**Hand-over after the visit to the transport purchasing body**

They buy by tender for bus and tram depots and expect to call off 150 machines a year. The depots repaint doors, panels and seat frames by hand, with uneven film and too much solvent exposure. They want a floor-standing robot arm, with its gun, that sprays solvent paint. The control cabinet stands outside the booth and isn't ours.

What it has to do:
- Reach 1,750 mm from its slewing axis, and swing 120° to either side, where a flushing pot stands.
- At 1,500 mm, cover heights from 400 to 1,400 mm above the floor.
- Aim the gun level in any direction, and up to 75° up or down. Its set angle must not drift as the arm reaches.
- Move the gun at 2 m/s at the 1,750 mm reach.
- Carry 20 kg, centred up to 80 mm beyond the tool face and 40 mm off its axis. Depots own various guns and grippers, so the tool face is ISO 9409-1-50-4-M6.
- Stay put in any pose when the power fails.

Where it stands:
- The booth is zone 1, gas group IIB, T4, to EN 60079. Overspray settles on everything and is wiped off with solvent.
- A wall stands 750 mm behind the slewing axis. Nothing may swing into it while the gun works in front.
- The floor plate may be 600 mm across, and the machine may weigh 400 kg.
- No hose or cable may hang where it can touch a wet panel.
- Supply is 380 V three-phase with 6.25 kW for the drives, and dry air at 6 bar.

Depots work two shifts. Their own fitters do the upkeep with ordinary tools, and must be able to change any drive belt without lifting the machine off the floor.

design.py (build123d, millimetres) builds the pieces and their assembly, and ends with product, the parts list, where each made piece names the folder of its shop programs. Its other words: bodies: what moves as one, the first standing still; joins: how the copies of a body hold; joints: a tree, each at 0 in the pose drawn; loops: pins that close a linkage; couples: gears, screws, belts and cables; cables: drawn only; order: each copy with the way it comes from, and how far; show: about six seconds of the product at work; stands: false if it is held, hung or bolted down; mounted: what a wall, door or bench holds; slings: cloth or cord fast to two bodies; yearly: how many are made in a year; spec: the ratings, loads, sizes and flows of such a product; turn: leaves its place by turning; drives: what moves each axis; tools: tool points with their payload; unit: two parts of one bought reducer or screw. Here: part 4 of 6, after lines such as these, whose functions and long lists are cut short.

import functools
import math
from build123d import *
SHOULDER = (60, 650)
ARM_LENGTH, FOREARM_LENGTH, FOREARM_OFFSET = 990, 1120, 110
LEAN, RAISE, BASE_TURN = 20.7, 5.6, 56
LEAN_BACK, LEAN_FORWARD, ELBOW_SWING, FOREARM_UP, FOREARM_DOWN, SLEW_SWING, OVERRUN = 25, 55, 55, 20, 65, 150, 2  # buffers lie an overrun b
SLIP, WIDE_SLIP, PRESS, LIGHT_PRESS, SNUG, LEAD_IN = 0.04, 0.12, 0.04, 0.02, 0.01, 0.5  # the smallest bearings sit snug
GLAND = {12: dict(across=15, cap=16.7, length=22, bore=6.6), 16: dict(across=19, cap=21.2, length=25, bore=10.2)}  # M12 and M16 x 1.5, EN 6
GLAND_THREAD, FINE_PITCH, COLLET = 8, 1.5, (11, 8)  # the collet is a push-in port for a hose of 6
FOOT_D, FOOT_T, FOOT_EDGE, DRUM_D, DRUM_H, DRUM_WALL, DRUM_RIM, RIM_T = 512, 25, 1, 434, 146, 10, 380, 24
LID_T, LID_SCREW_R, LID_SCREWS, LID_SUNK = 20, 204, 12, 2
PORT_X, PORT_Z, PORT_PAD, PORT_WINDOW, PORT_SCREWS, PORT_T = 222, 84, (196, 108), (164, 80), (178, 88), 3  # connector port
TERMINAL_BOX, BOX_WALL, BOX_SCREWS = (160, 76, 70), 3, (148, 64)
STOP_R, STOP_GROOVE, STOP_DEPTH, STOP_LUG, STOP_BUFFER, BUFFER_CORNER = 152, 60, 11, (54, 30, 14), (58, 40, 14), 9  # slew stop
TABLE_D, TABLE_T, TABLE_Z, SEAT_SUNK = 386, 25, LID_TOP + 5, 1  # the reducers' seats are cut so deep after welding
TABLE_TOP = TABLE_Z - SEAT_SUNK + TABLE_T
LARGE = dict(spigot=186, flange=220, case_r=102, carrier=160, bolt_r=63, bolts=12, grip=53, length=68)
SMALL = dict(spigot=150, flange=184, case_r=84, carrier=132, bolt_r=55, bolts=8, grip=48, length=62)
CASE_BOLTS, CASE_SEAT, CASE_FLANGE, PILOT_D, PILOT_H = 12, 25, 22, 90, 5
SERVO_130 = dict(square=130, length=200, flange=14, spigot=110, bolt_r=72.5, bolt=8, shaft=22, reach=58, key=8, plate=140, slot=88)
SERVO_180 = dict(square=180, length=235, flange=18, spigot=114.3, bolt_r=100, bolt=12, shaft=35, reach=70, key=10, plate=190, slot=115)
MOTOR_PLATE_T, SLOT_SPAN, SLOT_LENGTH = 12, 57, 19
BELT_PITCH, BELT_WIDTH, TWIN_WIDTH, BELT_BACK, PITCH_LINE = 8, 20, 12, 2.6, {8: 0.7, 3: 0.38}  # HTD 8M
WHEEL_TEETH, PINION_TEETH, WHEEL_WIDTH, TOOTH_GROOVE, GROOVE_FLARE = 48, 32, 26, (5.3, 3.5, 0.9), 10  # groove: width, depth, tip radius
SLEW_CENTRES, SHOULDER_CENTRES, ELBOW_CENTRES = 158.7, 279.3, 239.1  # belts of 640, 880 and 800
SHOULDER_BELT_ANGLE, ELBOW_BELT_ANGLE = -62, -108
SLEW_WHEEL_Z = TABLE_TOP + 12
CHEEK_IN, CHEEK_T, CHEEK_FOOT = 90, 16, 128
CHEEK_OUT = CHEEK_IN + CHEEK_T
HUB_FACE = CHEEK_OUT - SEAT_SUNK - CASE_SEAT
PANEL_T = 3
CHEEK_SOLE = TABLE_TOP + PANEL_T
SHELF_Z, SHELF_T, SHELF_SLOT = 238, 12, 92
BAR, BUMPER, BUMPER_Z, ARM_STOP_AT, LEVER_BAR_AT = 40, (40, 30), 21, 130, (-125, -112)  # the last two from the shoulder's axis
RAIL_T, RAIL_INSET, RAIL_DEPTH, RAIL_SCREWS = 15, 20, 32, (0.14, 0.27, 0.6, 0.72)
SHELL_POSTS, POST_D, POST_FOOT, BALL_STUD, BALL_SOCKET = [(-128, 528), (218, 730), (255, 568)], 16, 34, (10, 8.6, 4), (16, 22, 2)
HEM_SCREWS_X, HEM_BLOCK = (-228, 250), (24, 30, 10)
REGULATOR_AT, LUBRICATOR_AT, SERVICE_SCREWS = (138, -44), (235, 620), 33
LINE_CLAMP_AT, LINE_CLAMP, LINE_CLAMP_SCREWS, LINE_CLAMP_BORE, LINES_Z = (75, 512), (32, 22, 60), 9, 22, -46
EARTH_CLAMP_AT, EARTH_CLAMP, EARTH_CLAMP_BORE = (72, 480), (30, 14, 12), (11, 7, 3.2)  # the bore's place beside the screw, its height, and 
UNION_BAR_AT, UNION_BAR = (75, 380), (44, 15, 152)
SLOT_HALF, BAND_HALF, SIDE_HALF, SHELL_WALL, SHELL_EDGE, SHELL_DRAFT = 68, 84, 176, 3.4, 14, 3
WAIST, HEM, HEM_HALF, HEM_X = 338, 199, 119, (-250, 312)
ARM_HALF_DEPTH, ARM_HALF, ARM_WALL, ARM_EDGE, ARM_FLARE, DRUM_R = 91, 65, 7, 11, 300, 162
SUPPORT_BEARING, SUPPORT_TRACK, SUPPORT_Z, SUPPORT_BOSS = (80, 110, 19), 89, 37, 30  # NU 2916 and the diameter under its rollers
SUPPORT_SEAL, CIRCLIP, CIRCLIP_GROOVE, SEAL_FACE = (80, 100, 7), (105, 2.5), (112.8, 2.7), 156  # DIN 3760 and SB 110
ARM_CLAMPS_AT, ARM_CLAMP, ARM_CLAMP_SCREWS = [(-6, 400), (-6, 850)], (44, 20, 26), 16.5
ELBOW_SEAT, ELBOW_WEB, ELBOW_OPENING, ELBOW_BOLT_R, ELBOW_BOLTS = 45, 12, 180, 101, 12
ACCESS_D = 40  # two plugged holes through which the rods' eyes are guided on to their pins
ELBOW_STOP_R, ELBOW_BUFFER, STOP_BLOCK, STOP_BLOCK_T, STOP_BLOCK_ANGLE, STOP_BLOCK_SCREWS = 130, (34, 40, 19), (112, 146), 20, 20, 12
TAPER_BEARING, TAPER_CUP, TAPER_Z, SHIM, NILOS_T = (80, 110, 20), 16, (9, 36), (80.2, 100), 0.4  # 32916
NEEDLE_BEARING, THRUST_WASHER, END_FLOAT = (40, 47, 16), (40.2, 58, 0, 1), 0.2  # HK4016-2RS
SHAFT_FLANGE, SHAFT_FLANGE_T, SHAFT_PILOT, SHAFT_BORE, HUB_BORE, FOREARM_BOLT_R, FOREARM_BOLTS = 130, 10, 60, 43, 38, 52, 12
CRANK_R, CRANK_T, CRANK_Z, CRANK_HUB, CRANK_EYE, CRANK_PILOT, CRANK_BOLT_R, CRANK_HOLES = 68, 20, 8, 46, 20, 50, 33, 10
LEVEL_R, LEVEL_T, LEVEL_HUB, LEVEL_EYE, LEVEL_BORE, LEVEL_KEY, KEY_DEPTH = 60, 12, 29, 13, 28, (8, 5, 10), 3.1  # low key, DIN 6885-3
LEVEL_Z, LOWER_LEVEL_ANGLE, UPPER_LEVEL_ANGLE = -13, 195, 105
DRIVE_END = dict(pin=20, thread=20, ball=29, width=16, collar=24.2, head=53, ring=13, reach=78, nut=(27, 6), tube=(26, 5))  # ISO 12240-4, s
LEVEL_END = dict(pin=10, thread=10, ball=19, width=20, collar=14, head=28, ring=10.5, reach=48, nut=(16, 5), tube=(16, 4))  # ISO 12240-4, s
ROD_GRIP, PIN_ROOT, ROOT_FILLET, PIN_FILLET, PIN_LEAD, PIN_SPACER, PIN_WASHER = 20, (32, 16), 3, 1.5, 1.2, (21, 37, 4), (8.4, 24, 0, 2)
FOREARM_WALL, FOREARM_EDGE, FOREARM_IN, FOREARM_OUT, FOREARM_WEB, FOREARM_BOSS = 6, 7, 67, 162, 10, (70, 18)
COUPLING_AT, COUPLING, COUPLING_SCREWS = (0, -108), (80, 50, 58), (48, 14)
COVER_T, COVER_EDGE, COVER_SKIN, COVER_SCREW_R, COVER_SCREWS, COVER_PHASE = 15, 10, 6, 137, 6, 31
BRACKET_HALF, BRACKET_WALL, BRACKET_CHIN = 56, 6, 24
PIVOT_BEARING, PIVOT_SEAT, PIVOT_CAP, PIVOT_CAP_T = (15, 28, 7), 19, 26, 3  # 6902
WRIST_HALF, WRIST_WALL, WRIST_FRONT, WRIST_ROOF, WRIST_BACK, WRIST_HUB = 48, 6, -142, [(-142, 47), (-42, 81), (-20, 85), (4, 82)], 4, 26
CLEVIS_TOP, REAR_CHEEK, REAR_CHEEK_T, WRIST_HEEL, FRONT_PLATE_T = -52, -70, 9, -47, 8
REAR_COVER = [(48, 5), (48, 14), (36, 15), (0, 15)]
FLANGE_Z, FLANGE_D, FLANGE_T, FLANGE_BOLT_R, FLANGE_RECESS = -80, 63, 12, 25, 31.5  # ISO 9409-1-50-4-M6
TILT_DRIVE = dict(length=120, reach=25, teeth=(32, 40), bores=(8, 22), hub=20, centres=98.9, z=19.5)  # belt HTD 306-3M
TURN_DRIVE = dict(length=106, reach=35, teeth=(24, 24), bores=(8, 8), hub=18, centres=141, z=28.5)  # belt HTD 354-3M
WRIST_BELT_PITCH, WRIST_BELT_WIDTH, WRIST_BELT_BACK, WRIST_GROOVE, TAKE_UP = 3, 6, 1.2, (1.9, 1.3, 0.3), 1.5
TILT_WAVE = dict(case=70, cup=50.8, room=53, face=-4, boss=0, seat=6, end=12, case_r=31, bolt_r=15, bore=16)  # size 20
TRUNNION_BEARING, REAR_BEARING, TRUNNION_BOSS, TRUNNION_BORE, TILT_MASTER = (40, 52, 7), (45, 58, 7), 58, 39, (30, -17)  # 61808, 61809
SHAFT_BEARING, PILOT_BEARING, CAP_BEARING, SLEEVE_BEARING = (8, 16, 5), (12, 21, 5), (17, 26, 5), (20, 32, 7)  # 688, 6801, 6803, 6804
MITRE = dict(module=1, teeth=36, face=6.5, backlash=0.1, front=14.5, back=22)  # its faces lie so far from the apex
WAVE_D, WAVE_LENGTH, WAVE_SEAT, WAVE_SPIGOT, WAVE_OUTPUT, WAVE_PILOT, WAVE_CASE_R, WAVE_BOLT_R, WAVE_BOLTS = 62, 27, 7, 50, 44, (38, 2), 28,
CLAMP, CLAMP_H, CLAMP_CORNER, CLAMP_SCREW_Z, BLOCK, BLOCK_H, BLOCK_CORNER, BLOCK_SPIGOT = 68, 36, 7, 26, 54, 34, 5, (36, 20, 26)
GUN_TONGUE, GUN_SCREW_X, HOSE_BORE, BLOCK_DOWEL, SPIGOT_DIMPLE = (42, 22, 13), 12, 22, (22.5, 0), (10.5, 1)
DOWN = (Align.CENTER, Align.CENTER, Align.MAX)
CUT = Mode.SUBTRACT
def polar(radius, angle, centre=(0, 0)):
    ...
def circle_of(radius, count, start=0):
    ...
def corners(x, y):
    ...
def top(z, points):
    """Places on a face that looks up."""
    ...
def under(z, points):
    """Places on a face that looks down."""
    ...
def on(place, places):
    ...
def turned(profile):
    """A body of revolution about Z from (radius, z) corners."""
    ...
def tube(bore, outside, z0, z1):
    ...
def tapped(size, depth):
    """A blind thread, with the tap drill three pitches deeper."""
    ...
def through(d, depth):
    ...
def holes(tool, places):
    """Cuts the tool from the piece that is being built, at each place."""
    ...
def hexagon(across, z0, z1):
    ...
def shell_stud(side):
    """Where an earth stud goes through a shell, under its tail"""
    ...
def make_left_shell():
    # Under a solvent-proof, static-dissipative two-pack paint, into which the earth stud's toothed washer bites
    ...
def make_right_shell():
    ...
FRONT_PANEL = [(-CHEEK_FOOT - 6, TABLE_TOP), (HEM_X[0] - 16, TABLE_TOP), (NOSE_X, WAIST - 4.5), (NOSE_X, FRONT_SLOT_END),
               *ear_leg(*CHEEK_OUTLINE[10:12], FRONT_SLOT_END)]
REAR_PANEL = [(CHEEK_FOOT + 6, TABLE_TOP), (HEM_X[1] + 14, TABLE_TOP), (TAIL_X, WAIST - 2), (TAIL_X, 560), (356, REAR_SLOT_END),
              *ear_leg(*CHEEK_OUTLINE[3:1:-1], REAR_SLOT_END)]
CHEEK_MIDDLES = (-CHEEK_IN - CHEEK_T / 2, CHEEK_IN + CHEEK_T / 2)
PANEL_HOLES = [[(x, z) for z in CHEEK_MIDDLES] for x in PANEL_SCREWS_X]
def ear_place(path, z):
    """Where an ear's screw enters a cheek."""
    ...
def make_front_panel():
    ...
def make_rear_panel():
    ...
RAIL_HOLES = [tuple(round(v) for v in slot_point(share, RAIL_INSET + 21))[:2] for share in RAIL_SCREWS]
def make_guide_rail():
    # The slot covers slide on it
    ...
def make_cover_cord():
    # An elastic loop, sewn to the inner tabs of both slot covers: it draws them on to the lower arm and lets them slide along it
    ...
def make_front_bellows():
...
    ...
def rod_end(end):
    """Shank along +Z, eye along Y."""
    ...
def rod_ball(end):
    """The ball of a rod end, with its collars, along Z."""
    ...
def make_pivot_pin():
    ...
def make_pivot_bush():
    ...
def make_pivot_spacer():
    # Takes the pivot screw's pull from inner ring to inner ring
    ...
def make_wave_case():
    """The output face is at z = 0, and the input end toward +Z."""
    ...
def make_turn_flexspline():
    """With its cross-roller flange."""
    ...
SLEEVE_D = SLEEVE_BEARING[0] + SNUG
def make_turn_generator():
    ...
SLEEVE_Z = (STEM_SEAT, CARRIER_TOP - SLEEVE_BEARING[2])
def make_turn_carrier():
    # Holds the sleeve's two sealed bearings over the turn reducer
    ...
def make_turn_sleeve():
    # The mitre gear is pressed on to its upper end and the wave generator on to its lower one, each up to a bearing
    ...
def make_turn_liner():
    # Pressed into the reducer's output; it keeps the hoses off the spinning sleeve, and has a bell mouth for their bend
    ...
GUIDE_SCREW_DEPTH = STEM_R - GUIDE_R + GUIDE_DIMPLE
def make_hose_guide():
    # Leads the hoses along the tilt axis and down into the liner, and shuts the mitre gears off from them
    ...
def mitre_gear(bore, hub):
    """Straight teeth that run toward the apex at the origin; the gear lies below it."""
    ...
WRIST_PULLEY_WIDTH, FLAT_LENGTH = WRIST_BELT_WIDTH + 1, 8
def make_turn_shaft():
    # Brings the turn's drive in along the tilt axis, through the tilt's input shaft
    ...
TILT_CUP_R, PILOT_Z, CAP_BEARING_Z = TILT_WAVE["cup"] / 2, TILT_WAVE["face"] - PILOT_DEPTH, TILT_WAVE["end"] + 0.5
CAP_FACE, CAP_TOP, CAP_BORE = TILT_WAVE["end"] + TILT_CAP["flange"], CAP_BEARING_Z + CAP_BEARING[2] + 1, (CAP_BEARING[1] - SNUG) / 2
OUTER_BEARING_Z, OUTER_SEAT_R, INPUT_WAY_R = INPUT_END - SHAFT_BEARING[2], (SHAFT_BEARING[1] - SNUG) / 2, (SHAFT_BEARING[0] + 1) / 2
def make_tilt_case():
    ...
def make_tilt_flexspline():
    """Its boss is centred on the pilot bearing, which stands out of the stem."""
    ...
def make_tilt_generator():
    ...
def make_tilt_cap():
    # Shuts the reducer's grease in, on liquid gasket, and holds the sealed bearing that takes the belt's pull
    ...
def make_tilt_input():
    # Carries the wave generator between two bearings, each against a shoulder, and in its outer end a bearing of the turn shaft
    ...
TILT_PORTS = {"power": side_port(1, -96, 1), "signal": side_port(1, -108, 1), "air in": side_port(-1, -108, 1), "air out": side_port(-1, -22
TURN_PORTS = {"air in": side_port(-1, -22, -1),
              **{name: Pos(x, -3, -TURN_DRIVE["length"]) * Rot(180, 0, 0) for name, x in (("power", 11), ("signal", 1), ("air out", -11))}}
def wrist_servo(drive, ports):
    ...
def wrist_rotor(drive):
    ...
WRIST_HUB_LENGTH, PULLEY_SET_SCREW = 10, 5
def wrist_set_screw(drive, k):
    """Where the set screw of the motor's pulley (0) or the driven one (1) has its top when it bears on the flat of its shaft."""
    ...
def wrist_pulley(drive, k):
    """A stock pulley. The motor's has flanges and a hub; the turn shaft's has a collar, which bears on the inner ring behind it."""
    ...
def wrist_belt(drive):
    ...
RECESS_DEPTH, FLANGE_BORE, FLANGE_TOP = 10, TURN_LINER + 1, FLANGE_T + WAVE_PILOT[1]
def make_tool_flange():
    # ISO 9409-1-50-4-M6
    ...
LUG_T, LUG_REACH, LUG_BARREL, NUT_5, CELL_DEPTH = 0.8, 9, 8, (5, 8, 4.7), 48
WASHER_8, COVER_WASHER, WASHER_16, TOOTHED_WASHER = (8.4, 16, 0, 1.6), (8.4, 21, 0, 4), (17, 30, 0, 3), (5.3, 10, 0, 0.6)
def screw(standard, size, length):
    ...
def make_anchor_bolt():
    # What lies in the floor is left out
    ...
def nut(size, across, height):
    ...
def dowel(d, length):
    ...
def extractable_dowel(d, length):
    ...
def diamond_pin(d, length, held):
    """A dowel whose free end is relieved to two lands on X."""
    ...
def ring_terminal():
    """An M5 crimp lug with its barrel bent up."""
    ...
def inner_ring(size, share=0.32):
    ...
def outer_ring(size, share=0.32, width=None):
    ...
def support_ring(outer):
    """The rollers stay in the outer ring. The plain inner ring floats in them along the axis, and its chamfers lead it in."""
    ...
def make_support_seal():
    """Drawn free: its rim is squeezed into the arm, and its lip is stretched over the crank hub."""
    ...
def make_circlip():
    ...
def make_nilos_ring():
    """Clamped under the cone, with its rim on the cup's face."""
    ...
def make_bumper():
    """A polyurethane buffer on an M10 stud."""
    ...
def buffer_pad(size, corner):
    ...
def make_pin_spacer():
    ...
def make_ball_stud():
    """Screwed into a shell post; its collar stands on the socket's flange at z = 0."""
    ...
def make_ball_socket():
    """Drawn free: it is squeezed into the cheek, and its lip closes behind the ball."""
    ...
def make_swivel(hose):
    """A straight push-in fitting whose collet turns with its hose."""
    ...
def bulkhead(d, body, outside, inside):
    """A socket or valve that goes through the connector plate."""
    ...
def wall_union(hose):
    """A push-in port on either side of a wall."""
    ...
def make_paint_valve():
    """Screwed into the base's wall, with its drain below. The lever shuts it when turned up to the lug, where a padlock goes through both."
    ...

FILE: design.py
def gland(size):
    """Its thread points to -Z."""
    across, cap, length, bore = GLAND[size].values()
    with BuildPart() as body:
        add(turned([(0, -GLAND_THREAD), (size / 2, -GLAND_THREAD, LEAD_IN), (size / 2, 5.5), (cap / 2, 5.5), (cap / 2, length - 5), (size / 2, length), (0, length)]))
        add(hexagon(across, 0, 3.5))
        holes(through(bore, length + GLAND_THREAD), top(length, [(0, 0)]))
    return body.part


def make_cell_holder():
    """Its cap unscrews from outside."""
    return turned([(0, -CELL_DEPTH - PORT_T), (10, -CELL_DEPTH - PORT_T, LEAD_IN), (10, 0), (13, 0), (13, 3), (11, 3), (11, 14, 1), (0, 14)])


BOARD_PLUGS = {"slew": (-15, -9), "shoulder": (2, -9), "elbow": (19, -9), "wrist": (16, 9), "cabinet": (-11, 9), "cell": (32, 0)}
POWER_LEADS, POWER_PITCH = dict(zip(("slew", "elbow", "wrist", "shoulder"), corners(1, 1))), 28
# The glands in the back of the terminal box: place and size
BOX_GLANDS = {name: (under(-TERMINAL_BOX[2], [point])[0], size) for name, point, size in (
    *[(f"{name} power", (POWER_SOCKET[0] + x * POWER_PITCH / 2, POWER_SOCKET[1] + y * POWER_PITCH / 2), 16) for name, (x, y) in POWER_LEADS.items()],
    ("slew signal", (58, -4), 12), ("shoulder signal", (36, -4), 12), ("elbow signal", (14, -4), 12), ("wrist signal", (16, 20), 12),
    ("earth", (-10, 22), 12), ("purge back", (-10, -2), 12))}
BOX_TAPS, BOX_BACK = top(0, BOX_HOLES), 6


def make_terminal_box():
    """Its gasket lies on the back of the connector plate, and shuts sockets, cell and board off from the hoses."""
    length, width, depth = TERMINAL_BOX
    with BuildPart() as box:
        with BuildSketch():
            RectangleRounded(length, width, 7)
        extrude(amount=-depth)
        with BuildSketch():
            RectangleRounded(length - 2 * BOX_WALL, width - 2 * BOX_WALL, 7 - BOX_WALL)
            with Locations(*BOX_HOLES):
                Circle(4.5, mode=CUT)
        extrude(amount=BOX_BACK - depth, mode=CUT)
        holes(tapped(4, 11), BOX_TAPS)
        for place, size in BOX_GLANDS.values():
            holes(through(size, BOX_BACK), [place])
    return box.part


def make_access_plug():
    """A cup whose bead snaps behind the wall."""
    r = ACCESS_D / 2
    bead = [(r - 0.3, -ARM_WALL - 1.5), (r + 0.4, -ARM_WALL - 0.3), (r, -ARM_WALL)]
    return turned([(0, -0.6), (r - 1.2, -0.6), (r - 1.2, bead[0][1]), *bead, (r, 0), (r + 2, 0), (r + 2, 0.6), (0, 0.6)])


def make_v_ring():
    """Drawn free: it is stretched over a flange, and its lip bends on the face at z = 0."""
    radius, lip, heel, back = SHAFT_FLANGE / 2 - 1.4, -1.2, 3, FOREARM_IN - HOUSING_TOP
    return turned([(radius, heel), (radius + 6, lip), (radius + 9, lip), (radius + 4, heel + 1), (radius + 7, heel + 1), (radius + 7, back), (radius, back)])


# ---------------------------------------------------------------- Places in the pose
SIDE, FLIP, TURN_ROUND = Rot(90, 0, 0), Rot(180, 0, 0), Rot(0, 180, 0)
ELBOW_AT = polar(ARM_LENGTH, 90 - LEAN, SHOULDER)
PIVOT_AT = polar(FOREARM_LENGTH, 180 - RAISE, ELBOW_AT)
BASE = Rot(0, 0, BASE_TURN)
LID, PANEL = BASE * Pos(0, 0, DRUM_H), BASE * PORT
PCB = PANEL * Pos(*BOARD_AT, -BOARD_LIFT) * TURN_ROUND
TABLE = Pos(0, 0, TABLE_Z)
HUB = SIDE * Pos(*SHOULDER)
ARM = HUB * Rot(0, 0, -LEAN)
JOINT = SIDE * Pos(*ELBOW_AT)
DRUM, FORE = JOINT * Rot(0, 0, -LEAN), JOINT * Rot(0, 0, -RAISE)
LOW_CRANK, HIGH_CRANK = HUB * Rot(0, 0, CRANK_ANGLE), JOINT * Rot(0, 0, CRANK_ANGLE)
BELL = JOINT * Rot(0, 0, LOWER_LEVEL_ANGLE)
WRIST = SIDE * Pos(*PIVOT_AT, FOREARM_OFFSET)
NOSE, HEEL = WRIST * FORWARD, WRIST * REARWARD
STEM = Pos(PIVOT_AT[0] + TILT_X, -FOREARM_OFFSET, PIVOT_AT[1] + TILT_Y)
TOOL = STEM * Pos(0, 0, FLANGE_Z)
GUN_BLOCK = TOOL * Pos(0, 0, -CLAMP_H)
GUN = GUN_BLOCK * Pos(0, 0, -BLOCK_H)
CLIP_POSTS = [LID * Pos(*BASE_CLIP["at"]) * Rot(0, 0, 180), FORE * Pos(*ELBOW_CLIP["at"], FOREARM_IN + FOREARM_WEB) * FLIP]
CLIPS = [post * Pos(0, 0, -size["post"]) for post, size in zip(CLIP_POSTS, (BASE_CLIP, ELBOW_CLIP))]
BARS = [HUB * Rot(0, 0, angle) * Pos(side * (ARM_HALF_DEPTH + BUMPER[1] + BAR / 2), ARM_STOP_AT) * Rot(0, 0, 90 * side)
        for side, angle in ((-1, LEAN_FORWARD + OVERRUN), (1, -LEAN_BACK - OVERRUN))]
LEVER_MIRROR = 2 * LEVER_RAISED + FOREARM_UP + FOREARM_DOWN + 2 * OVERRUN
LEVER_BARS = [HUB * place * Rot(0, 0, -90) for place in (Pos(*LEVER_BAR_AT), Rot(0, 0, LEVER_MIRROR) * Pos(LEVER_BAR_AT[0], -LEVER_BAR_AT[1]))]
BUMPERS = [bar * seat for bar in BARS for seat in BUMPER_SEATS] + [bar * LEVER_SEAT for bar in LEVER_BARS]
LINE_GRIP, COUPLER = SIDE * Pos(*LINE_CLAMP_AT, -CHEEK_IN), FORE * Pos(*COUPLING_AT, FOREARM_IN + FOREARM_WEB)
ARM_CLAMPS, BULKHEAD_BAR = on(ARM, top(ARM_CLAMP_Z, ARM_CLAMPS_AT)), SIDE * Pos(*UNION_BAR_AT, -CHEEK_IN) * Rot(90, 0, 0) * Pos(0, 0, -UNION_BAR[1] / 2)
EARTH_GRIP = SIDE * Pos(*EARTH_CLAMP_AT, CHEEK_IN) * FLIP

REGULATOR, LUBRICATOR = Pos(*REGULATOR_AT, TABLE_TOP), SIDE * Pos(*LUBRICATOR_AT, CHEEK_OUT)

# Reducers have their output face at the origin; pulleys, the face toward their reducer or motor
SLEW_GEAR, SHOULDER_GEAR, ELBOW_GEAR = TABLE * FLIP, HUB * Pos(0, 0, -HUB_FACE) * TURN_ROUND, HUB * Pos(0, 0, HUB_FACE)
ELBOW_OUTPUT = ELBOW_GEAR * Rot(0, 0, CRANK_ANGLE)
SLEW_WHEEL, SHOULDER_WHEEL, ELBOW_WHEEL = Pos(0, 0, SLEW_WHEEL_Z), SHOULDER_GEAR * Pos(0, 0, LARGE["length"] + 3), ELBOW_GEAR * Pos(0, 0, SMALL["length"] + 3)
SLEW_FACE = SHELF_Z + SHELF_T + MOTOR_PLATE_T
SLEW_SERVO = Pos(-SLEW_CENTRES, 0, SLEW_FACE) * Rot(0, 0, -90) * FLIP
SHOULDER_SERVO, ELBOW_SERVO = SIDE * Pos(*SHOULDER_MOTOR, -CHEEK_OUT) * TURN_ROUND, SIDE * Pos(*ELBOW_MOTOR, CHEEK_OUT)
SLEW_PINION = SLEW_SERVO * Pos(0, 0, SLEW_FACE - SLEW_WHEEL_Z - WHEEL_WIDTH)
SHOULDER_PINION, ELBOW_PINION = (servo * Pos(0, 0, size["length"] + 3 - CASE_SEAT - SEAT_SUNK)
                                 for servo, size in ((SHOULDER_SERVO, LARGE), (ELBOW_SERVO, SMALL)))
BELT_EDGE, TWIN_EDGES = Pos(0, 0, (WHEEL_WIDTH - BELT_WIDTH) / 2), [Pos(0, 0, z) for z in (0.7, WHEEL_WIDTH - TWIN_WIDTH - 0.7)]
MAIN_SERVOS = {"slew": (SLEW_SERVO, SERVO_130), "shoulder": (SHOULDER_SERVO, SERVO_180), "elbow": (ELBOW_SERVO, SERVO_130)}
TERMINAL_LIDS = {name: servo * lid_seat(size) * Rot(0, 0, 180 if name == "slew" else 0) for name, (servo, size) in MAIN_SERVOS.items()}
PIPE_FOOT = Pos(*GREASE_OUTLET, TABLE_Z)
COLLECTORS = [PIPE_FOOT * Pos(0, 0, STAND_PIPE), SHOULDER_GEAR * CASE_OUTLETS[0], ELBOW_GEAR * CASE_OUTLETS[1]]
TILT_GEAR, TURN_GEAR = NOSE * Pos(0, TILT_Y), TOOL * Pos(0, 0, FLANGE_T)
TILT_SERVO, TURN_SERVO = on(NOSE, top(0, WRIST_MOTORS))
TILT_PULLEYS, TURN_PULLEYS = ([place * Pos(0, 0, drive["z"]) for place in (servo, TILT_GEAR)] for servo, drive in ((TILT_SERVO, TILT_DRIVE), (TURN_SERVO, TURN_DRIVE)))
WRIST_BELT = Pos(0, 0, (WRIST_PULLEY_WIDTH - WRIST_BELT_WIDTH) / 2) * Rot(0, 0, 90)
TURN_SHAFT, TURN_PINION = TILT_GEAR * Pos(0, 0, -CHEEK_FACE), STEM * Rot(0, 90, 0) * Rot(0, 0, 180 / MITRE["teeth"])
# Size and places of each kind of ball bearing in the wrist's drives
WRIST_BEARINGS = {
    "Trunnion bearing": (TRUNNION_BEARING, [TILT_GEAR * Pos(0, 0, BOSS_END)]),
    "Rear bearing": (REAR_BEARING, [STEM * TRUNNION_FACES[1] * Pos(0, 0, -REAR_BEARING[2])]),
    "Pilot bearing": (PILOT_BEARING, [TILT_GEAR * Pos(0, 0, PILOT_Z)]), "Cap bearing": (CAP_BEARING, [TILT_GEAR * Pos(0, 0, CAP_BEARING_Z)]),
    "Shaft bearing": (SHAFT_BEARING, [TURN_SHAFT * Pos(0, 0, MITRE["back"]), TILT_GEAR * Pos(0, 0, OUTER_BEARING_Z)]),
    "Sleeve bearing": (SLEEVE_BEARING, [STEM * Pos(0, 0, z) for z in SLEEVE_Z]),
}
PIVOT_BEARINGS = [WRIST * turn * Pos(0, 0, WRIST_HALF - PIVOT_BEARING[2]) for turn in (Pos(), FLIP)]
LEVEL_BEARINGS = [JOINT * Pos(0, 0, z) for z in NEEDLE_Z]
LEVEL_LINERS = on(JOINT, under(LEVEL_ENDS[0], [(0, 0)]) + top(LEVEL_ENDS[1], [(0, 0)]))
TAPER_BEARINGS = [JOINT * Pos(0, 0, CUP_Z[1]), JOINT * Pos(0, 0, CUP_Z[0]) * FLIP]
SUPPORT, V_RINGS = HUB * Pos(0, 0, SUPPORT_Z), [JOINT * Pos(0, 0, HOUSING_TOP), HUB * Pos(0, 0, ARM_HALF)]
STOP_BLOCKS = [DRUM * stop * Pos(0, 0, ELBOW_SEAT) for stop in ELBOW_STOPS] + [FORE * FOREARM_STOP]
ELBOW_BUFFERS = [DRUM * Rot(0, 0, 90 + side * ELBOW_BUFFER_ANGLE) * Pos(ELBOW_STOP_R, 0, ELBOW_SEAT + 1) for side in (-1, 1)]

# Cranks have their pin on the upper face
DRIVE_CRANKS = [crank * Pos(0, 0, CRANK_Z) * FLIP for crank in (LOW_CRANK, HIGH_CRANK)]
LEVEL_CRANKS = [BELL * Pos(0, 0, LEVEL_Z) * FLIP, JOINT * Rot(0, 0, UPPER_LEVEL_ANGLE) * Pos(0, 0, NEAR_CRANK_Z)]
LEVEL_POST = HUB * Pos(*POST_PIN, LEVEL_Z) * FLIP
DRIVE_BALLS = [crank * Pos(CRANK_R, 0, PIN_SHOULDER + PIN_SPACER[2] + DRIVE_END["width"] / 2) for crank in DRIVE_CRANKS]
PIN_SEATS = [ball * Pos(0, 0, DRIVE_END["width"] / 2) for ball in DRIVE_BALLS]
LEVEL_BALLS = [pin * Pos(0, 0, LEVEL_T + LEVEL_END["width"] / 2)
               for pin in (LEVEL_POST, *(crank * Pos(LEVEL_R, 0) for crank in LEVEL_CRANKS))] + [WRIST * Pos(*LEVEL_PIN)]


def rod_between(first, second):
    return Location(Plane(origin=first.position, x_dir=Vector(0, 1, 0).cross(second.position - first.position), z_dir=second.position - first.position))


DRIVE_ROD, LOWER_ROD, UPPER_ROD = rod_between(*DRIVE_BALLS), rod_between(*LEVEL_BALLS[:2]), rod_between(*LEVEL_BALLS[2:])
DRIVE_EYES = [DRIVE_ROD, DRIVE_ROD * Pos(0, 0, ARM_LENGTH) * FLIP]
LEVEL_EYES = [LOWER_ROD, LOWER_ROD * Pos(0, 0, ARM_LENGTH) * FLIP, UPPER_ROD, UPPER_ROD * Pos(0, 0, FOREARM_LENGTH) * FLIP]
POSTS = [SIDE * Pos(*at, side * POST_Z) * turn for side, turn in ((1, Pos()), (-1, FLIP)) for at in SHELL_POSTS]
BALLS = [post * Pos(0, 0, -BALL_STUD[2]) for post in POSTS]
HEM_BLOCKS = [SIDE * Pos(x, CHEEK_SOLE + HEM_BLOCK[1] / 2, side * HEM_HALF) * turn for side, turn in ((1, Pos()), (-1, TURN_ROUND)) for x in HEM_SCREWS_X]
# Thread, body, length outside and inside, and place of what goes through the connector plate
BULKHEADS = {"Power socket": (40, 56, 45, 22, [POWER_SOCKET]), "Signal socket": (20, 32, 36, 18, [SIGNAL_SOCKET]), "Purge outlet": (12, 26, 40, 16, [PURGE_OUTLET]),
             "Cell holder": (20, 26, 14, CELL_DEPTH, [CELL_HOLDER])}
SMALL_FITTINGS = [BASE * HOSE_PORTS["trigger"], BULKHEAD_BAR * UNION_SEATS["trigger"]]
LARGE_FITTINGS = [BASE * HOSE_PORTS[name] for name in ("air", "purge")] + [BULKHEAD_BAR * UNION_SEATS[name] for name in ("paint", "air", "purge back")]
GLANDS = {size: [PANEL * place for place, d in BOX_GLANDS.values() if d == size] + [lid * LID_GLANDS[size] for lid in TERMINAL_LIDS.values()]
          + [COUPLER * place for place, d in COUPLING_ENTRIES.values() if d == size] for size in GLAND}
SPACERS = [PANEL * Pos(BOARD_AT[0] + x, BOARD_AT[1] + y, -BOARD_LIFT) for x, y in BOARD_HOLES]
ANCHOR_SEATS = on(BASE, top(FOOT_T - 1, ANCHOR_HOLES))
EARTH, ARM_LUG = PANEL * Pos(*EARTH_STUD) * FLIP, ARM * Pos(*ARM_EARTH, ARM_HALF) * Rot(0, 0, -90)
SHELL_STUDS = [SIDE * shell_stud(side) for side in (1, -1)]
SHELL_LUGS = [place * Pos(0, 0, -SHELL_WALL) * FLIP * Rot(0, 0, -90 * side) for place, side in zip(SHELL_STUDS, (1, -1))]


def stacked(place, *angles):
    return [place * Pos(0, 0, k * LUG_T) * Rot(0, 0, angle) for k, angle in enumerate(angles)]


LUGS = [*stacked(EARTH * Pos(0, 0, NUT_5[2]), 180, 90), *stacked(Pos(*TABLE_EARTH, TABLE_TOP), 180, 90), ARM_LUG, *stacked(Pos(*SHELL_EARTH, TABLE_TOP), -45, 45),
        *SHELL_LUGS]
EARTH_NUTS = [EARTH, EARTH * Pos(0, 0, NUT_5[2] + 2 * LUG_T), *[lug * Pos(0, 0, LUG_T) for lug in SHELL_LUGS]]
CHEEK_LANDS = 90 + Vector(1, 0).get_angle(Vector(PLATE_DOWELS[0]) - Vector(PLATE_DOWELS[1]))


def plate_seats(servo, size):
    """Where the washers lie on a motor plate: on the motor's side for the slew, outside for the others."""
    return on(servo, under(0, slot_places(size)) if servo is SLEW_SERVO else top(MOTOR_PLATE_T, slot_places(size)))


COVER_SEATS = on(FORE, top(FOREARM_OUT + COVER_T, COVER_HOLES))
PLATE_SEATS = plate_seats(SLEW_SERVO, SERVO_130) + plate_seats(SHOULDER_SERVO, SERVO_180) + plate_seats(ELBOW_SERVO, SERVO_130)
CASE_TOP = CASE_SEAT + CASE_FLANGE

# Standard, size, length and the places of each kind of screw
SCREWS = {
    "Lid screw": ("ISO4762", 8, 30, on(LID, top(LID_T - LID_SUNK, LID_HOLES))),
    "Port screw": ("ISO4762", 5, 10, on(PANEL, top(PORT_T, PORT_HOLES))),
    "Box screw": ("ISO4762", 4, 12, on(PANEL, top(PORT_T, BOX_HOLES))),
    "Earth stud": ("ISO4762", 5, 16, on(PANEL, top(PORT_T, [EARTH_STUD]))),
    "Board screw": ("ISO7380", 3, 6, [p * Pos(0, 0, BOARD_LIFT + PORT_T) for p in SPACERS] + [p * Pos(0, 0, -1.6) * FLIP for p in SPACERS]),
    "Clip screw": ("ISO4762", 6, 12, [clip * Pos(0, 0, -CLIP_T) * FLIP for clip in CLIPS]),
    "Slew case screw": ("ISO4762", 8, 40, on(BASE * SLEW_GEAR, top(CASE_TOP, case_holes(LARGE)))),
    "Guard screw": ("ISO4762", 5, 16, on(SLEW_GEAR, top(LARGE["length"] + GUARD_FLANGE[1], GUARD_HOLES))),
    "Table screw": ("ISO4762", 10, 40, top(TABLE_TOP, TABLE_BOLTS)),
    "Earth screw": ("ISO4762", 5, 10, top(TABLE_TOP + 2 * LUG_T, [TABLE_EARTH, SHELL_EARTH]) + [ARM_LUG * Pos(0, 0, LUG_T)]),
    "Shell earth screw": ("ISO7380", 5, 12, [place * Pos(0, 0, TOOTHED_WASHER[3]) for place in SHELL_STUDS]),
    "Terminal lid screw": ("ISO4762", 4, 16, [lid * p for lid in TERMINAL_LIDS.values() for p in top(GLAND_THREAD, TERMINAL_HOLES)]),
    "Arm clamp screw": ("ISO7380", 5, 16, on(ARM, under(-ARM_HALF, ARM_CLAMP_HOLES))),
    "Line clamp screw": ("ISO4762", 6, 25, on(SIDE, under(-CHEEK_OUT, LINE_CLAMP_HOLES + UNION_BAR_HOLES) + top(CHEEK_OUT, [EARTH_CLAMP_AT]))),
    "Coupling screw": ("ISO4762", 6, 16, on(FORE, top(FOREARM_IN + FOREARM_WEB + 6, COUPLING_HOLES))),
    "Service screw": ("ISO4762", 6, 20, top(TABLE_TOP + 5, REGULATOR_HOLES) + on(SIDE, top(CHEEK_OUT + 5, LUBRICATOR_HOLES))),
    "Pulley screw": ("ISO4762", 5, 25, [wheel * p for wheel in (SLEW_WHEEL, SHOULDER_WHEEL, ELBOW_WHEEL) for p in top(WHEEL_WIDTH - 9, INPUT_HOLES)]),
    "Pulley set screw": ("ISO4026", 6, 10, [pinion * Pos(0, size["shaft"] / 2 + 13 - PINION_HUB[0] / 2, 0) * PINION_SCREW
                                            for pinion, size in ((SLEW_PINION, SERVO_130), (SHOULDER_PINION, SERVO_180), (ELBOW_PINION, SERVO_130))]),
    "Motor screw M8": ("ISO4762", 8, 25, [servo * p for servo in (SLEW_SERVO, ELBOW_SERVO) for p in under(-SERVO_130["flange"], servo_holes(SERVO_130))]),
    "Motor screw M12": ("ISO4762", 12, 30, on(SHOULDER_SERVO, under(-SERVO_180["flange"], servo_holes(SERVO_180)))),
    "Tension screw": ("ISO4762", 8, 25, [p * Pos(0, 0, WASHER_8[3]) for p in PLATE_SEATS]),
    "Case screw": ("ISO4762", 8, 35, on(SHOULDER_GEAR, top(CASE_TOP, case_holes(LARGE))) + on(ELBOW_GEAR, top(CASE_TOP, case_holes(SMALL)))),
    "Shoulder hub screw": ("ISO4762", 10, 70, on(SHOULDER_GEAR, top(LARGE["grip"], circle_of(LARGE["bolt_r"], LARGE["bolts"])))),
    "Crank hub screw": ("ISO4762", 10, 60, on(ELBOW_OUTPUT, top(SMALL["grip"], circle_of(SMALL["bolt_r"], SMALL["bolts"])))),
    "Lever screw": ("ISO4762", 8, 45, on(DRIVE_CRANKS[0], top(CRANK_T - 8.5, CRANK_BOLTS))),
    "Crank screw": ("ISO4762", 8, 25, on(DRIVE_CRANKS[1], top(CRANK_T - 8.5, CRANK_BOLTS))),
    "Drive pin screw": ("ISO7380", 8, 12, [p * Pos(0, 0, PIN_WASHER[3]) for p in PIN_SEATS]),
    "Level pin": ("ISO4762", 10, 30, [ball * Pos(0, 0, LEVEL_END["width"] / 2) for ball in LEVEL_BALLS[:3]]),
    "Post screw": ("ISO4762", 6, 50, on(LEVER_BARS[0], POST_SCREWS)),
    "Housing screw": ("ISO4762", 8, 25, on(DRUM, top(HOUSING_TOP, HOUSING_BOLTS))),
    "Pinch screw": ("ISO4762", 6, 45, [crank * PINCH_SCREW for crank in LEVEL_CRANKS]),
    "Forearm screw": ("ISO4762", 8, 20, on(FORE, top(FOREARM_IN + FOREARM_BOSS[1] - 8, FOREARM_BOLT_HOLES))),
    "Elbow stop screw": ("ISO4762", 10, 20, [block * p for block in STOP_BLOCKS for p in top(STOP_BLOCK_T - 10.5, STOP_BLOCK_HOLES)]),
    "Cover screw": ("ISO4762", 8, 35, [p * Pos(0, 0, COVER_WASHER[3]) for p in COVER_SEATS]),
    "Pivot screw": ("ISO7380", 6, 16, on(WRIST, under(-BRACKET_HALF, [(0, 0)]))),
    "Cheek screw": ("ISO4762", 5, 16, on(NOSE, top(FRONT_PLATE_T, PLATE_HOLES))),
    "Nose screw": ("ISO4762", 3, 16, on(NOSE, under(0, NOSE_HOLES))),
    "Heel screw": ("ISO4762", 4, 16, on(HEEL, top(REAR_COVER[-1][1] - 7, HEEL_HOLES))),
    "Tilt case screw": ("ISO4762", 3, 16, on(TILT_GEAR, top(CAP_FACE, TILT_GEAR_HOLES))),
    "Trunnion screw": ("ISO4762", 5, 14, on(TILT_GEAR, top(TILT_WAVE["boss"], TRUNNION_HOLES))),
    "Wrist motor screw": ("ISO4762", 4, 16, on(NOSE, top(FRONT_PLATE_T, MOTOR_SLOTS))),
    "Wrist set screw": ("ISO4026", 3, PULLEY_SET_SCREW, [pulley * wrist_set_screw(drive, k) for pulleys, drive in ((TILT_PULLEYS, TILT_DRIVE), (TURN_PULLEYS, TURN_DRIVE))
                                                         for k, pulley in enumerate(pulleys)]),
    "Guide screw": ("ISO4026", 4, 16, [STEM * GUIDE_SCREW * Pos(0, 0, 16 - GUIDE_SCREW_DEPTH)]),
    "Turn case screw": ("ISO4762", 3, 30, on(TURN_GEAR, under(WAVE_SEAT, WAVE_CASE_HOLES))),
    "Flange screw": ("ISO4762", 4, 12, on(TOOL, under(RECESS_DEPTH, WAVE_OUTPUT_HOLES))),
    "Clamp screw": ("ISO4762", 6, 20, on(TOOL, under(24 - CLAMP_H, FLANGE_HOLES))),
    "Clamp set screw": ("ISO4026", 10, 20, [GUN_BLOCK * p * Pos(0, 0, 20 - SPIGOT_DIMPLE[1]) for p in BLOCK_DIMPLES]),
    "Gun set screw": ("ISO4026", 6, 16, [GUN_BLOCK * p * Pos(0, 0, (GUN_TONGUE[1] - BLOCK) / 2 + 16) for p in BLOCK_SCREWS]),
    "Panel screw": ("ISO4762", 6, 12, [SIDE * Pos(x, TABLE_TOP, z) * Rot(90, 0, 0) for pair in PANEL_HOLES for x, z in pair]),
    "Ear screw": ("ISO4762", 6, 12, [SIDE * ear_place(path, z) * Pos(0, 0, PANEL_T) for path in (FRONT_PANEL, REAR_PANEL) for z in CHEEK_MIDDLES]),
    "Rail screw": ("ISO4762", 6, 30, on(SIDE, top(CHEEK_OUT, RAIL_HOLES) + under(-CHEEK_OUT, RAIL_HOLES))),
    "Hem screw": ("ISO4762", 6, 16, [block * HEM_TAP * Pos(0, 0, PANEL_T) for block in HEM_BLOCKS]),
}


def copies(piece, places):
    return [place * piece for place in places]


def screwed(name):
    return copies(screw(*SCREWS[name][:3]), SCREWS[name][3])


def sockets(name):
    d, body, outside, inside, points = BULKHEADS[name]
    return copies(bulkhead(d, body, outside, inside + PORT_T), on(PANEL, top(PORT_T, points)))


def socket_nuts(name):
    d, *_, points = BULKHEADS[name]
    return copies(nut(d, {40: 46, 20: 24, 12: 14}[d], 5), on(PANEL, under(0, points)))


def rings(name, ring):
    size, places = WRIST_BEARINGS[name]
    return copies(ring(size), places)


def lock_nuts(end, eyes):
    return copies(nut(end["thread"], *end["nut"]), [eye * Pos(0, 0, end["reach"] - ROD_GRIP - end["nut"][1]) for eye in eyes])


if __name__ == "__main__":
    assembly = Compound(children=[
        BASE * make_base(),  # Base-1
        *copies(tube(*WASHER_16), ANCHOR_SEATS),  # Anchor washer
        *copies(make_anchor_bolt(), [seat * Pos(0, 0, WASHER_16[3]) for seat in ANCHOR_SEATS]),  # Anchor bolt
        LID * make_base_lid(),  # Base lid-1
        LID * Pos(*LID_DOWELS[0], -13) * dowel(8, 28),  # Lid dowel-1
        LID * Pos(*LID_DOWELS[1], -13) * diamond_pin(8, 28, 13),  # Lid locating pin-1
        *copies(buffer_pad(STOP_BUFFER, BUFFER_CORNER), [LID * Pos(0, 0, LID_T - STOP_DEPTH) * stop for stop in SLEW_STOPS]),  # Slew buffer
        PANEL * make_connector_plate(),  # Connector plate-1
        *sockets("Power socket"),  # Power socket
        *sockets("Signal socket"),  # Signal socket
        *sockets("Purge outlet"),  # Purge outlet
        PANEL * make_terminal_box(),  # Terminal box-1
        *copies(gland(12), GLANDS[12]),  # Small gland
        *copies(gland(16), GLANDS[16]),  # Large gland
        *copies(wall_union(4), SMALL_FITTINGS),  # Small fitting
        *copies(wall_union(6), LARGE_FITTINGS),  # Large fitting
        BASE * HOSE_PORTS["paint"] * make_paint_valve(),  # Paint valve-1
        PANEL * Pos(*CELL_HOLDER, PORT_T) * make_cell_holder(),  # Cell holder-1
        *socket_nuts("Cell holder"),  # Cell holder nut
        *socket_nuts("Power socket"),  # Power socket nut
        *socket_nuts("Signal socket"),  # Signal socket nut
        *socket_nuts("Purge outlet"),  # Purge outlet nut
        *copies(nut(*NUT_5), EARTH_NUTS),  # Earth nut
        *copies(tube(*TOOTHED_WASHER), SHELL_STUDS),  # Earth washer
        *copies(ring_terminal(), LUGS),  # Earth terminal
        CLIP_POSTS[0] * clamp_post(BASE_CLIP),  # Base clamp post-1
        CLIPS[0] * cable_clamp(BASE_CLIP),  # Base cable clamp-1
        *copies(nut(3, 5.5, BOARD_LIFT), SPACERS),  # Board spacer
        PCB * make_battery_board(),  # Battery board-1
        BASE * SLEW_GEAR * reducer_case(LARGE),  # Slew reducer case-1
        SLEW_GEAR * make_slew_reducer_output(),  # Slew reducer output-1
        SLEW_WHEEL * reducer_input(SLEW_WHEEL_Z - TABLE_Z + LARGE["length"] - 1, SLEW_WHEEL_Z - TABLE_Z + 20),  # Slew reducer input-1
        Pos(0, 0, TABLE_Z - LARGE["length"]) * make_guard_tube(),  # Guard tube-1
        TABLE * Pos(0, 0, -SEAT_SUNK) * make_turntable(),  # Turntable-1
        TABLE * Pos(-STOP_R, 0, -SEAT_SUNK) * make_slew_lug(),  # Slew lug-1
        SIDE * Pos(0, 0, -CHEEK_OUT) * make_shoulder_cheek(),  # Shoulder cheek-1
        SIDE * Pos(0, 0, CHEEK_IN) * make_elbow_cheek(),  # Elbow cheek-1
        Pos(-SLEW_CENTRES, 0, SHELF_Z) * make_motor_shelf(),  # Motor shelf-1
        *copies(make_stop_bar(), BARS),  # Stop bar
        *copies(make_lever_bar(), LEVER_BARS),  # Lever bar
        *copies(make_bumper(), BUMPERS),  # Shoulder bumper
        REGULATOR * service_unit((30, 34), Pos(0, 0, SERVICE_TOP)),  # Purge regulator-1

        LUBRICATOR * service_unit((42, 60), Pos(0, 22, SERVICE_TOP / 2) * Rot(-90, 0, 0)),  # Lubricator-1
        LINE_GRIP * make_line_clamp(),  # Line clamp-1
        EARTH_GRIP * make_earth_clamp(),  # Earth clamp-1
        BULKHEAD_BAR * make_union_bar(),  # Union bar-1
        *copies(make_connector_socket(), on(BULKHEAD_BAR, CONNECTOR_SEATS.values())),  # Arm connector
        *copies(make_connector_plug(), on(BULKHEAD_BAR, CONNECTOR_SEATS.values())),  # Arm plug
        *copies(make_arm_clamp(), ARM_CLAMPS),  # Arm clamp
        PIPE_FOOT * make_stand_pipe(),  # Stand pipe-1
        *copies(make_grease_collector(), COLLECTORS),  # Grease collector
        COUPLER * make_coupling(),  # Line coupling-1
        SHOULDER_GEAR * reducer_case(LARGE, CASE_OUTLETS[0]),  # Shoulder reducer case-1
        SHOULDER_GEAR * reducer_output(LARGE),  # Shoulder reducer output-1
        SHOULDER_WHEEL * reducer_input(LARGE["length"] + 3, LARGE["length"] - 42),  # Shoulder reducer input-1
        ELBOW_GEAR * reducer_case(SMALL, CASE_OUTLETS[1]),  # Elbow reducer case-1
        ELBOW_OUTPUT * reducer_output(SMALL),  # Elbow reducer output-1
        ELBOW_WHEEL * reducer_input(SMALL["length"] + 3, SMALL["length"] - 42),  # Elbow reducer input-1
        *copies(make_reducer_pulley(), [SLEW_WHEEL, SHOULDER_WHEEL, ELBOW_WHEEL]),  # Reducer pulley
        *copies(make_motor_plate_130(), [SLEW_SERVO, ELBOW_SERVO]),  # Motor plate 130
        SHOULDER_SERVO * make_motor_plate_180(),  # Motor plate 180-1
        *copies(servo_case(SERVO_130), [SLEW_SERVO, ELBOW_SERVO]),  # Servo 130
        *copies(servo_shaft(SERVO_130), [SLEW_SERVO, ELBOW_SERVO]),  # Servo 130 rotor
        SHOULDER_SERVO * servo_case(SERVO_180),  # Servo 180-1
        SHOULDER_SERVO * servo_shaft(SERVO_180),  # Servo 180 rotor-1
        *copies(make_terminal_lid(), TERMINAL_LIDS.values()),  # Terminal lid
        *copies(motor_pulley(SERVO_130), [SLEW_PINION, ELBOW_PINION]),  # Motor pulley 22
        SHOULDER_PINION * motor_pulley(SERVO_180),  # Motor pulley 35-1
        SLEW_WHEEL * BELT_EDGE * Rot(0, 0, 180) * main_belt(SLEW_CENTRES, BELT_WIDTH),  # Slew belt-1
        *copies(main_belt(SHOULDER_CENTRES, TWIN_WIDTH), on(SHOULDER_WHEEL * Rot(0, 0, 180 - SHOULDER_BELT_ANGLE), TWIN_EDGES)),  # Shoulder belt
        *copies(main_belt(ELBOW_CENTRES, TWIN_WIDTH), on(ELBOW_WHEEL * Rot(0, 0, ELBOW_BELT_ANGLE), TWIN_EDGES)),  # Elbow belt
        *copies(tube(*WASHER_8), PLATE_SEATS),  # Tension washer
        SIDE * make_left_shell(),  # Left shell-1
        SIDE * make_right_shell(),  # Right shell-1
        *copies(make_shell_post(), POSTS),  # Shell post
        *copies(make_ball_stud(), BALLS),  # Ball stud
        *copies(make_ball_socket(), BALLS),  # Ball socket
        *copies(make_hem_block(), HEM_BLOCKS),  # Hem block
        SIDE * make_front_panel(),  # Front panel-1
        SIDE * make_rear_panel(),  # Rear panel-1
        *copies(make_guide_rail(), [SIDE * Pos(0, 0, z) for z in (CHEEK_IN - RAIL_T, -CHEEK_IN)]),  # Guide rail
        SIDE * make_front_bellows(),  # Front bellows-1
        SIDE * make_rear_bellows(),  # Rear bellows-1
        SIDE * make_cover_cord(),  # Cover cord-1
        ARM * make_lower_arm(),  # Lower arm-1
        SUPPORT * support_ring(True),  # Support bearing outer ring-1
        SUPPORT * support_ring(False),  # Support bearing inner ring-1
        SUPPORT * Pos(0, 0, -SUPPORT_SEAL[2] - LEAD_IN) * make_support_seal(),  # Support seal-1
        ARM * Pos(0, 0, SUPPORT_TOP) * Rot(0, 0, 90) * make_circlip(),  # Support circlip-1
        LOW_CRANK * make_crank_hub(),  # Crank hub-1
        LOW_CRANK * Pos(0, 0, CRANK_Z) * make_stop_lever(),  # Stop lever-1
        *copies(make_drive_crank(), DRIVE_CRANKS),  # Drive crank
        LOW_CRANK * Pos(*CRANK_DOWEL, HUB_END - 30) * dowel(8, 40),  # Lever dowel-1
        HIGH_CRANK * Pos(*CRANK_DOWEL, CRANK_Z - 10) * dowel(8, 20),  # Crank dowel-1
        *copies(make_pin_spacer(), [crank * Pos(CRANK_R, 0, PIN_SHOULDER) for crank in DRIVE_CRANKS]),  # Drive pin spacer
        DRIVE_ROD * make_drive_rod(),  # Drive rod-1
        *copies(rod_end(DRIVE_END), DRIVE_EYES),  # Drive rod end
        *copies(rod_ball(DRIVE_END), DRIVE_BALLS),  # Drive rod ball
        *lock_nuts(DRIVE_END, DRIVE_EYES),  # Drive rod nut
        *copies(tube(*PIN_WASHER), PIN_SEATS),  # Drive pin washer
        LEVEL_POST * make_level_post(),  # Level post-1
        LOWER_ROD * make_lower_level_rod(),  # Lower level rod-1
        UPPER_ROD * make_upper_level_rod(),  # Upper level rod-1
        *copies(rod_end(LEVEL_END), LEVEL_EYES),  # Level rod end
        *copies(rod_ball(LEVEL_END), LEVEL_BALLS),  # Level rod ball
        *lock_nuts(LEVEL_END, LEVEL_EYES),  # Level rod nut
        DRUM * make_bearing_housing(),  # Bearing housing-1
        *copies(outer_ring(TAPER_BEARING, 0.5, TAPER_CUP), TAPER_BEARINGS),  # Elbow bearing cup
        *copies(inner_ring(TAPER_BEARING, 0.5), TAPER_BEARINGS),  # Elbow bearing cone
        JOINT * tube(*SHIM, CRANK_Z, TAPER_Z[0] - NILOS_T),  # Preload shim-1
        JOINT * Pos(0, 0, TAPER_Z[0]) * make_nilos_ring(),  # Grease ring-1
        HIGH_CRANK * make_elbow_shaft(),  # Elbow shaft-1
        *copies(make_v_ring(), V_RINGS),  # Face seal
        BELL * make_level_shaft(),  # Level shaft-1
        *copies(make_level_crank(), LEVEL_CRANKS),  # Level crank
        *copies(Box(LEVEL_KEY[1], *LEVEL_KEY[::2], align=DOWN), [crank * Pos(KEY_FLOOR + LEVEL_KEY[1] / 2, 0, LEVEL_T) for crank in LEVEL_CRANKS]),  # Crank key
        *copies(tube(NEEDLE_BEARING[0] + 0.02, NEEDLE_BEARING[1], 0, NEEDLE_BEARING[2]), LEVEL_BEARINGS),  # Needle bearing
        *copies(tube(*THRUST_WASHER), [crank * FLIP for crank in LEVEL_CRANKS]),  # Thrust washer
        *copies(make_level_liner(), LEVEL_LINERS),  # Level liner
        *copies(make_stop_block(), STOP_BLOCKS),  # Stop block
        *copies(buffer_pad(ELBOW_BUFFER, 2), ELBOW_BUFFERS),  # Elbow bumper
        *copies(make_access_plug(), on(ARM, under(-ARM_HALF, ACCESS_HOLES))),  # Access plug
        FORE * make_forearm(),  # Forearm-1
        FORE * Pos(0, 0, FOREARM_OUT) * make_elbow_cover(),  # Elbow cover-1
        CLIP_POSTS[1] * clamp_post(ELBOW_CLIP),  # Elbow clamp post-1
        CLIPS[1] * cable_clamp(ELBOW_CLIP),  # Elbow cable clamp-1
        *copies(tube(*COVER_WASHER), COVER_SEATS),  # Cover washer
        WRIST * make_pivot_pin(),  # Pivot pin-1
        WRIST * FLIP * make_pivot_bush(),  # Pivot bush-1
        WRIST * make_pivot_spacer(),  # Pivot spacer-1
        *copies(outer_ring(PIVOT_BEARING, 0.35), PIVOT_BEARINGS),  # Pivot bearing outer ring
        *copies(inner_ring(PIVOT_BEARING, 0.35), PIVOT_BEARINGS),  # Pivot bearing inner ring
        WRIST * make_wrist_housing(),  # Wrist housing-1
        WRIST * Pos(*LEVEL_PIN, -WRIST_HALF) * extractable_dowel(LEVEL_END["pin"], 80),  # Wrist rod pin-1
        NOSE * make_front_cheek(),  # Front cheek-1
        NOSE * Pos(*PLATE_DOWELS[0], -9) * dowel(4, 16),  # Cheek dowel-1
        NOSE * Pos(*PLATE_DOWELS[1], -9) * Rot(0, 0, CHEEK_LANDS) * diamond_pin(4, 16, 9),  # Cheek locating pin-1
        NOSE * Pos(0, 0, FRONT_PLATE_T) * make_front_cover(),  # Front cover-1
        HEEL * make_rear_cover(),  # Rear cover-1
        *rings("Trunnion bearing", outer_ring),  # Trunnion bearing outer ring
        *rings("Trunnion bearing", inner_ring),  # Trunnion bearing inner ring
        *rings("Rear bearing", outer_ring),  # Rear bearing outer ring
        *rings("Rear bearing", inner_ring),  # Rear bearing inner ring
        *rings("Pilot bearing", outer_ring),  # Pilot bearing outer ring
        *rings("Pilot bearing", inner_ring),  # Pilot bearing inner ring
        *rings("Cap bearing", outer_ring),  # Cap bearing outer ring
        *rings("Cap bearing", inner_ring),  # Cap bearing inner ring
        *rings("Shaft bearing", outer_ring),  # Shaft bearing outer ring
        *rings("Shaft bearing", inner_ring),  # Shaft bearing inner ring
        *rings("Sleeve bearing", outer_ring),  # Sleeve bearing outer ring
        *rings("Sleeve bearing", inner_ring),  # Sleeve bearing inner ring
        TILT_GEAR * make_tilt_case(),  # Tilt reducer case-1
        TILT_GEAR * make_tilt_flexspline(),  # Tilt flexspline-1
        TILT_GEAR * make_tilt_generator(),  # Tilt wave generator-1
        TILT_GEAR * make_tilt_cap(),  # Tilt cap-1
        TILT_GEAR * make_tilt_input(),  # Tilt input shaft-1
        TILT_SERVO * wrist_servo(TILT_DRIVE, TILT_PORTS),  # Tilt servo-1
        TILT_SERVO * wrist_rotor(TILT_DRIVE),  # Tilt servo rotor-1
        TILT_PULLEYS[0] * wrist_pulley(TILT_DRIVE, 0),  # Tilt drive pulley-1
        TILT_PULLEYS[1] * wrist_pulley(TILT_DRIVE, 1),  # Tilt reducer pulley-1
        TILT_PULLEYS[1] * WRIST_BELT * wrist_belt(TILT_DRIVE),  # Tilt belt-1
        TURN_SERVO * wrist_servo(TURN_DRIVE, TURN_PORTS),  # Turn servo-1
        TURN_SERVO * wrist_rotor(TURN_DRIVE),  # Turn servo rotor-1
        TURN_PULLEYS[0] * wrist_pulley(TURN_DRIVE, 0),  # Turn drive pulley-1
        TURN_PULLEYS[1] * wrist_pulley(TURN_DRIVE, 1),  # Turn shaft pulley-1
        TURN_PULLEYS[1] * WRIST_BELT * wrist_belt(TURN_DRIVE),  # Turn belt-1
        TURN_SHAFT * make_turn_shaft(),  # Turn shaft-1
        TURN_PINION * mitre_gear(SHAFT_BEARING[0], SHAFT_BEARING[0] + 2.5),  # Turn pinion-1
        STEM * mitre_gear(SLEEVE_D - PRESS, SLEEVE_BEARING[0] + 3.6),  # Turn gear-1
        STEM * make_stem(),  # Stem-1
        STEM * make_turn_carrier(),  # Turn carrier-1
        STEM * make_turn_sleeve(),  # Turn sleeve-1
        STEM * make_turn_liner(),  # Turn liner-1
        STEM * make_hose_guide(),  # Hose guide-1
        TURN_GEAR * make_wave_case(),  # Turn reducer case-1
        TURN_GEAR * make_turn_flexspline(),  # Turn flexspline-1
        TURN_GEAR * make_turn_generator(),  # Turn wave generator-1
        TOOL * make_tool_flange(),  # Tool flange-1
        TOOL * Pos(*FLANGE_DOWEL, -9) * Rot(0, 0, 90) * diamond_pin(6, 14, 9),  # Flange locating pin-1
        TOOL * make_gun_clamp(),  # Gun clamp-1
        GUN_BLOCK * make_gun_block(),  # Gun block-1
        GUN_BLOCK * Pos(*BLOCK_DOWEL, -9) * Rot(0, 0, 90) * diamond_pin(4, 16, 9),  # Block locating pin-1
        GUN_BLOCK * Pos(*GUN_PORTS["trigger"]) * make_swivel(4),  # Small swivel-1
        *copies(make_swivel(6), on(GUN_BLOCK, top(0, [GUN_PORTS["air"], GUN_PORTS["paint"]]))),  # Large swivel
        GUN * make_spray_gun(),  # Spray gun-1
        GUN * GUN_BARREL * make_air_cap_ring(),  # Air cap ring-1
        GUN * GUN_PLUG * make_gun_fitting(),  # Gun fitting-1
        *screwed("Lid screw"),  # Lid screw
        *screwed("Port screw"),  # Port screw
        *screwed("Box screw"),  # Box screw
        *screwed("Earth stud"),  # Earth stud
        *screwed("Board screw"),  # Board screw
        *screwed("Clip screw"),  # Clip screw
        *screwed("Slew case screw"),  # Slew case screw
        *screwed("Guard screw"),  # Guard screw
        *screwed("Table screw"),  # Table screw
        *screwed("Line clamp screw"),  # Line clamp screw
        *screwed("Earth screw"),  # Earth screw
        *screwed("Shell earth screw"),  # Shell earth screw
        *screwed("Terminal lid screw"),  # Terminal lid screw
        *screwed("Arm clamp screw"),  # Arm clamp screw
        *screwed("Coupling screw"),  # Coupling screw
        *screwed("Service screw"),  # Service screw
        *screwed("Pulley screw"),  # Pulley screw
        *screwed("Pulley set screw"),  # Pulley set screw
        *screwed("Motor screw M8"),  # Motor screw M8
        *screwed("Motor screw M12"),  # Motor screw M12
        *screwed("Tension screw"),  # Tension screw
        *screwed("Case screw"),  # Case screw
        *screwed("Shoulder hub screw"),  # Shoulder hub screw
        *screwed("Crank hub screw"),  # Crank hub screw
        *screwed("Crank screw"),  # Crank screw
        *screwed("Drive pin screw"),  # Drive pin screw
        *screwed("Level pin"),  # Level pin
        *screwed("Lever screw"),  # Lever screw
        *screwed("Post screw"),  # Post screw
        *screwed("Housing screw"),  # Housing screw
        *screwed("Pinch screw"),  # Pinch screw
        *screwed("Forearm screw"),  # Forearm screw
        *screwed("Elbow stop screw"),  # Elbow stop screw
        *screwed("Cover screw"),  # Cover screw
        *screwed("Pivot screw"),  # Pivot screw
        *screwed("Cheek screw"),  # Cheek screw
        *screwed("Nose screw"),  # Nose screw
        *screwed("Heel screw"),  # Heel screw
        *screwed("Tilt case screw"),  # Tilt case screw
        *screwed("Wrist motor screw"),  # Wrist motor screw
        *screwed("Wrist set screw"),  # Wrist set screw
        *screwed("Guide screw"),  # Guide screw
        *screwed("Trunnion screw"),  # Trunnion screw
        *screwed("Turn case screw"),  # Turn case screw
        *screwed("Flange screw"),  # Flange screw
        *screwed("Clamp screw"),  # Clamp screw
        *screwed("Clamp set screw"),  # Clamp set screw
        *screwed("Gun set screw"),  # Gun set screw
        *screwed("Panel screw"),  # Panel screw
        *screwed("Ear screw"),  # Ear screw
        *screwed("Rail screw"),  # Rail screw
        *screwed("Hem screw"),  # Hem screw
    ])
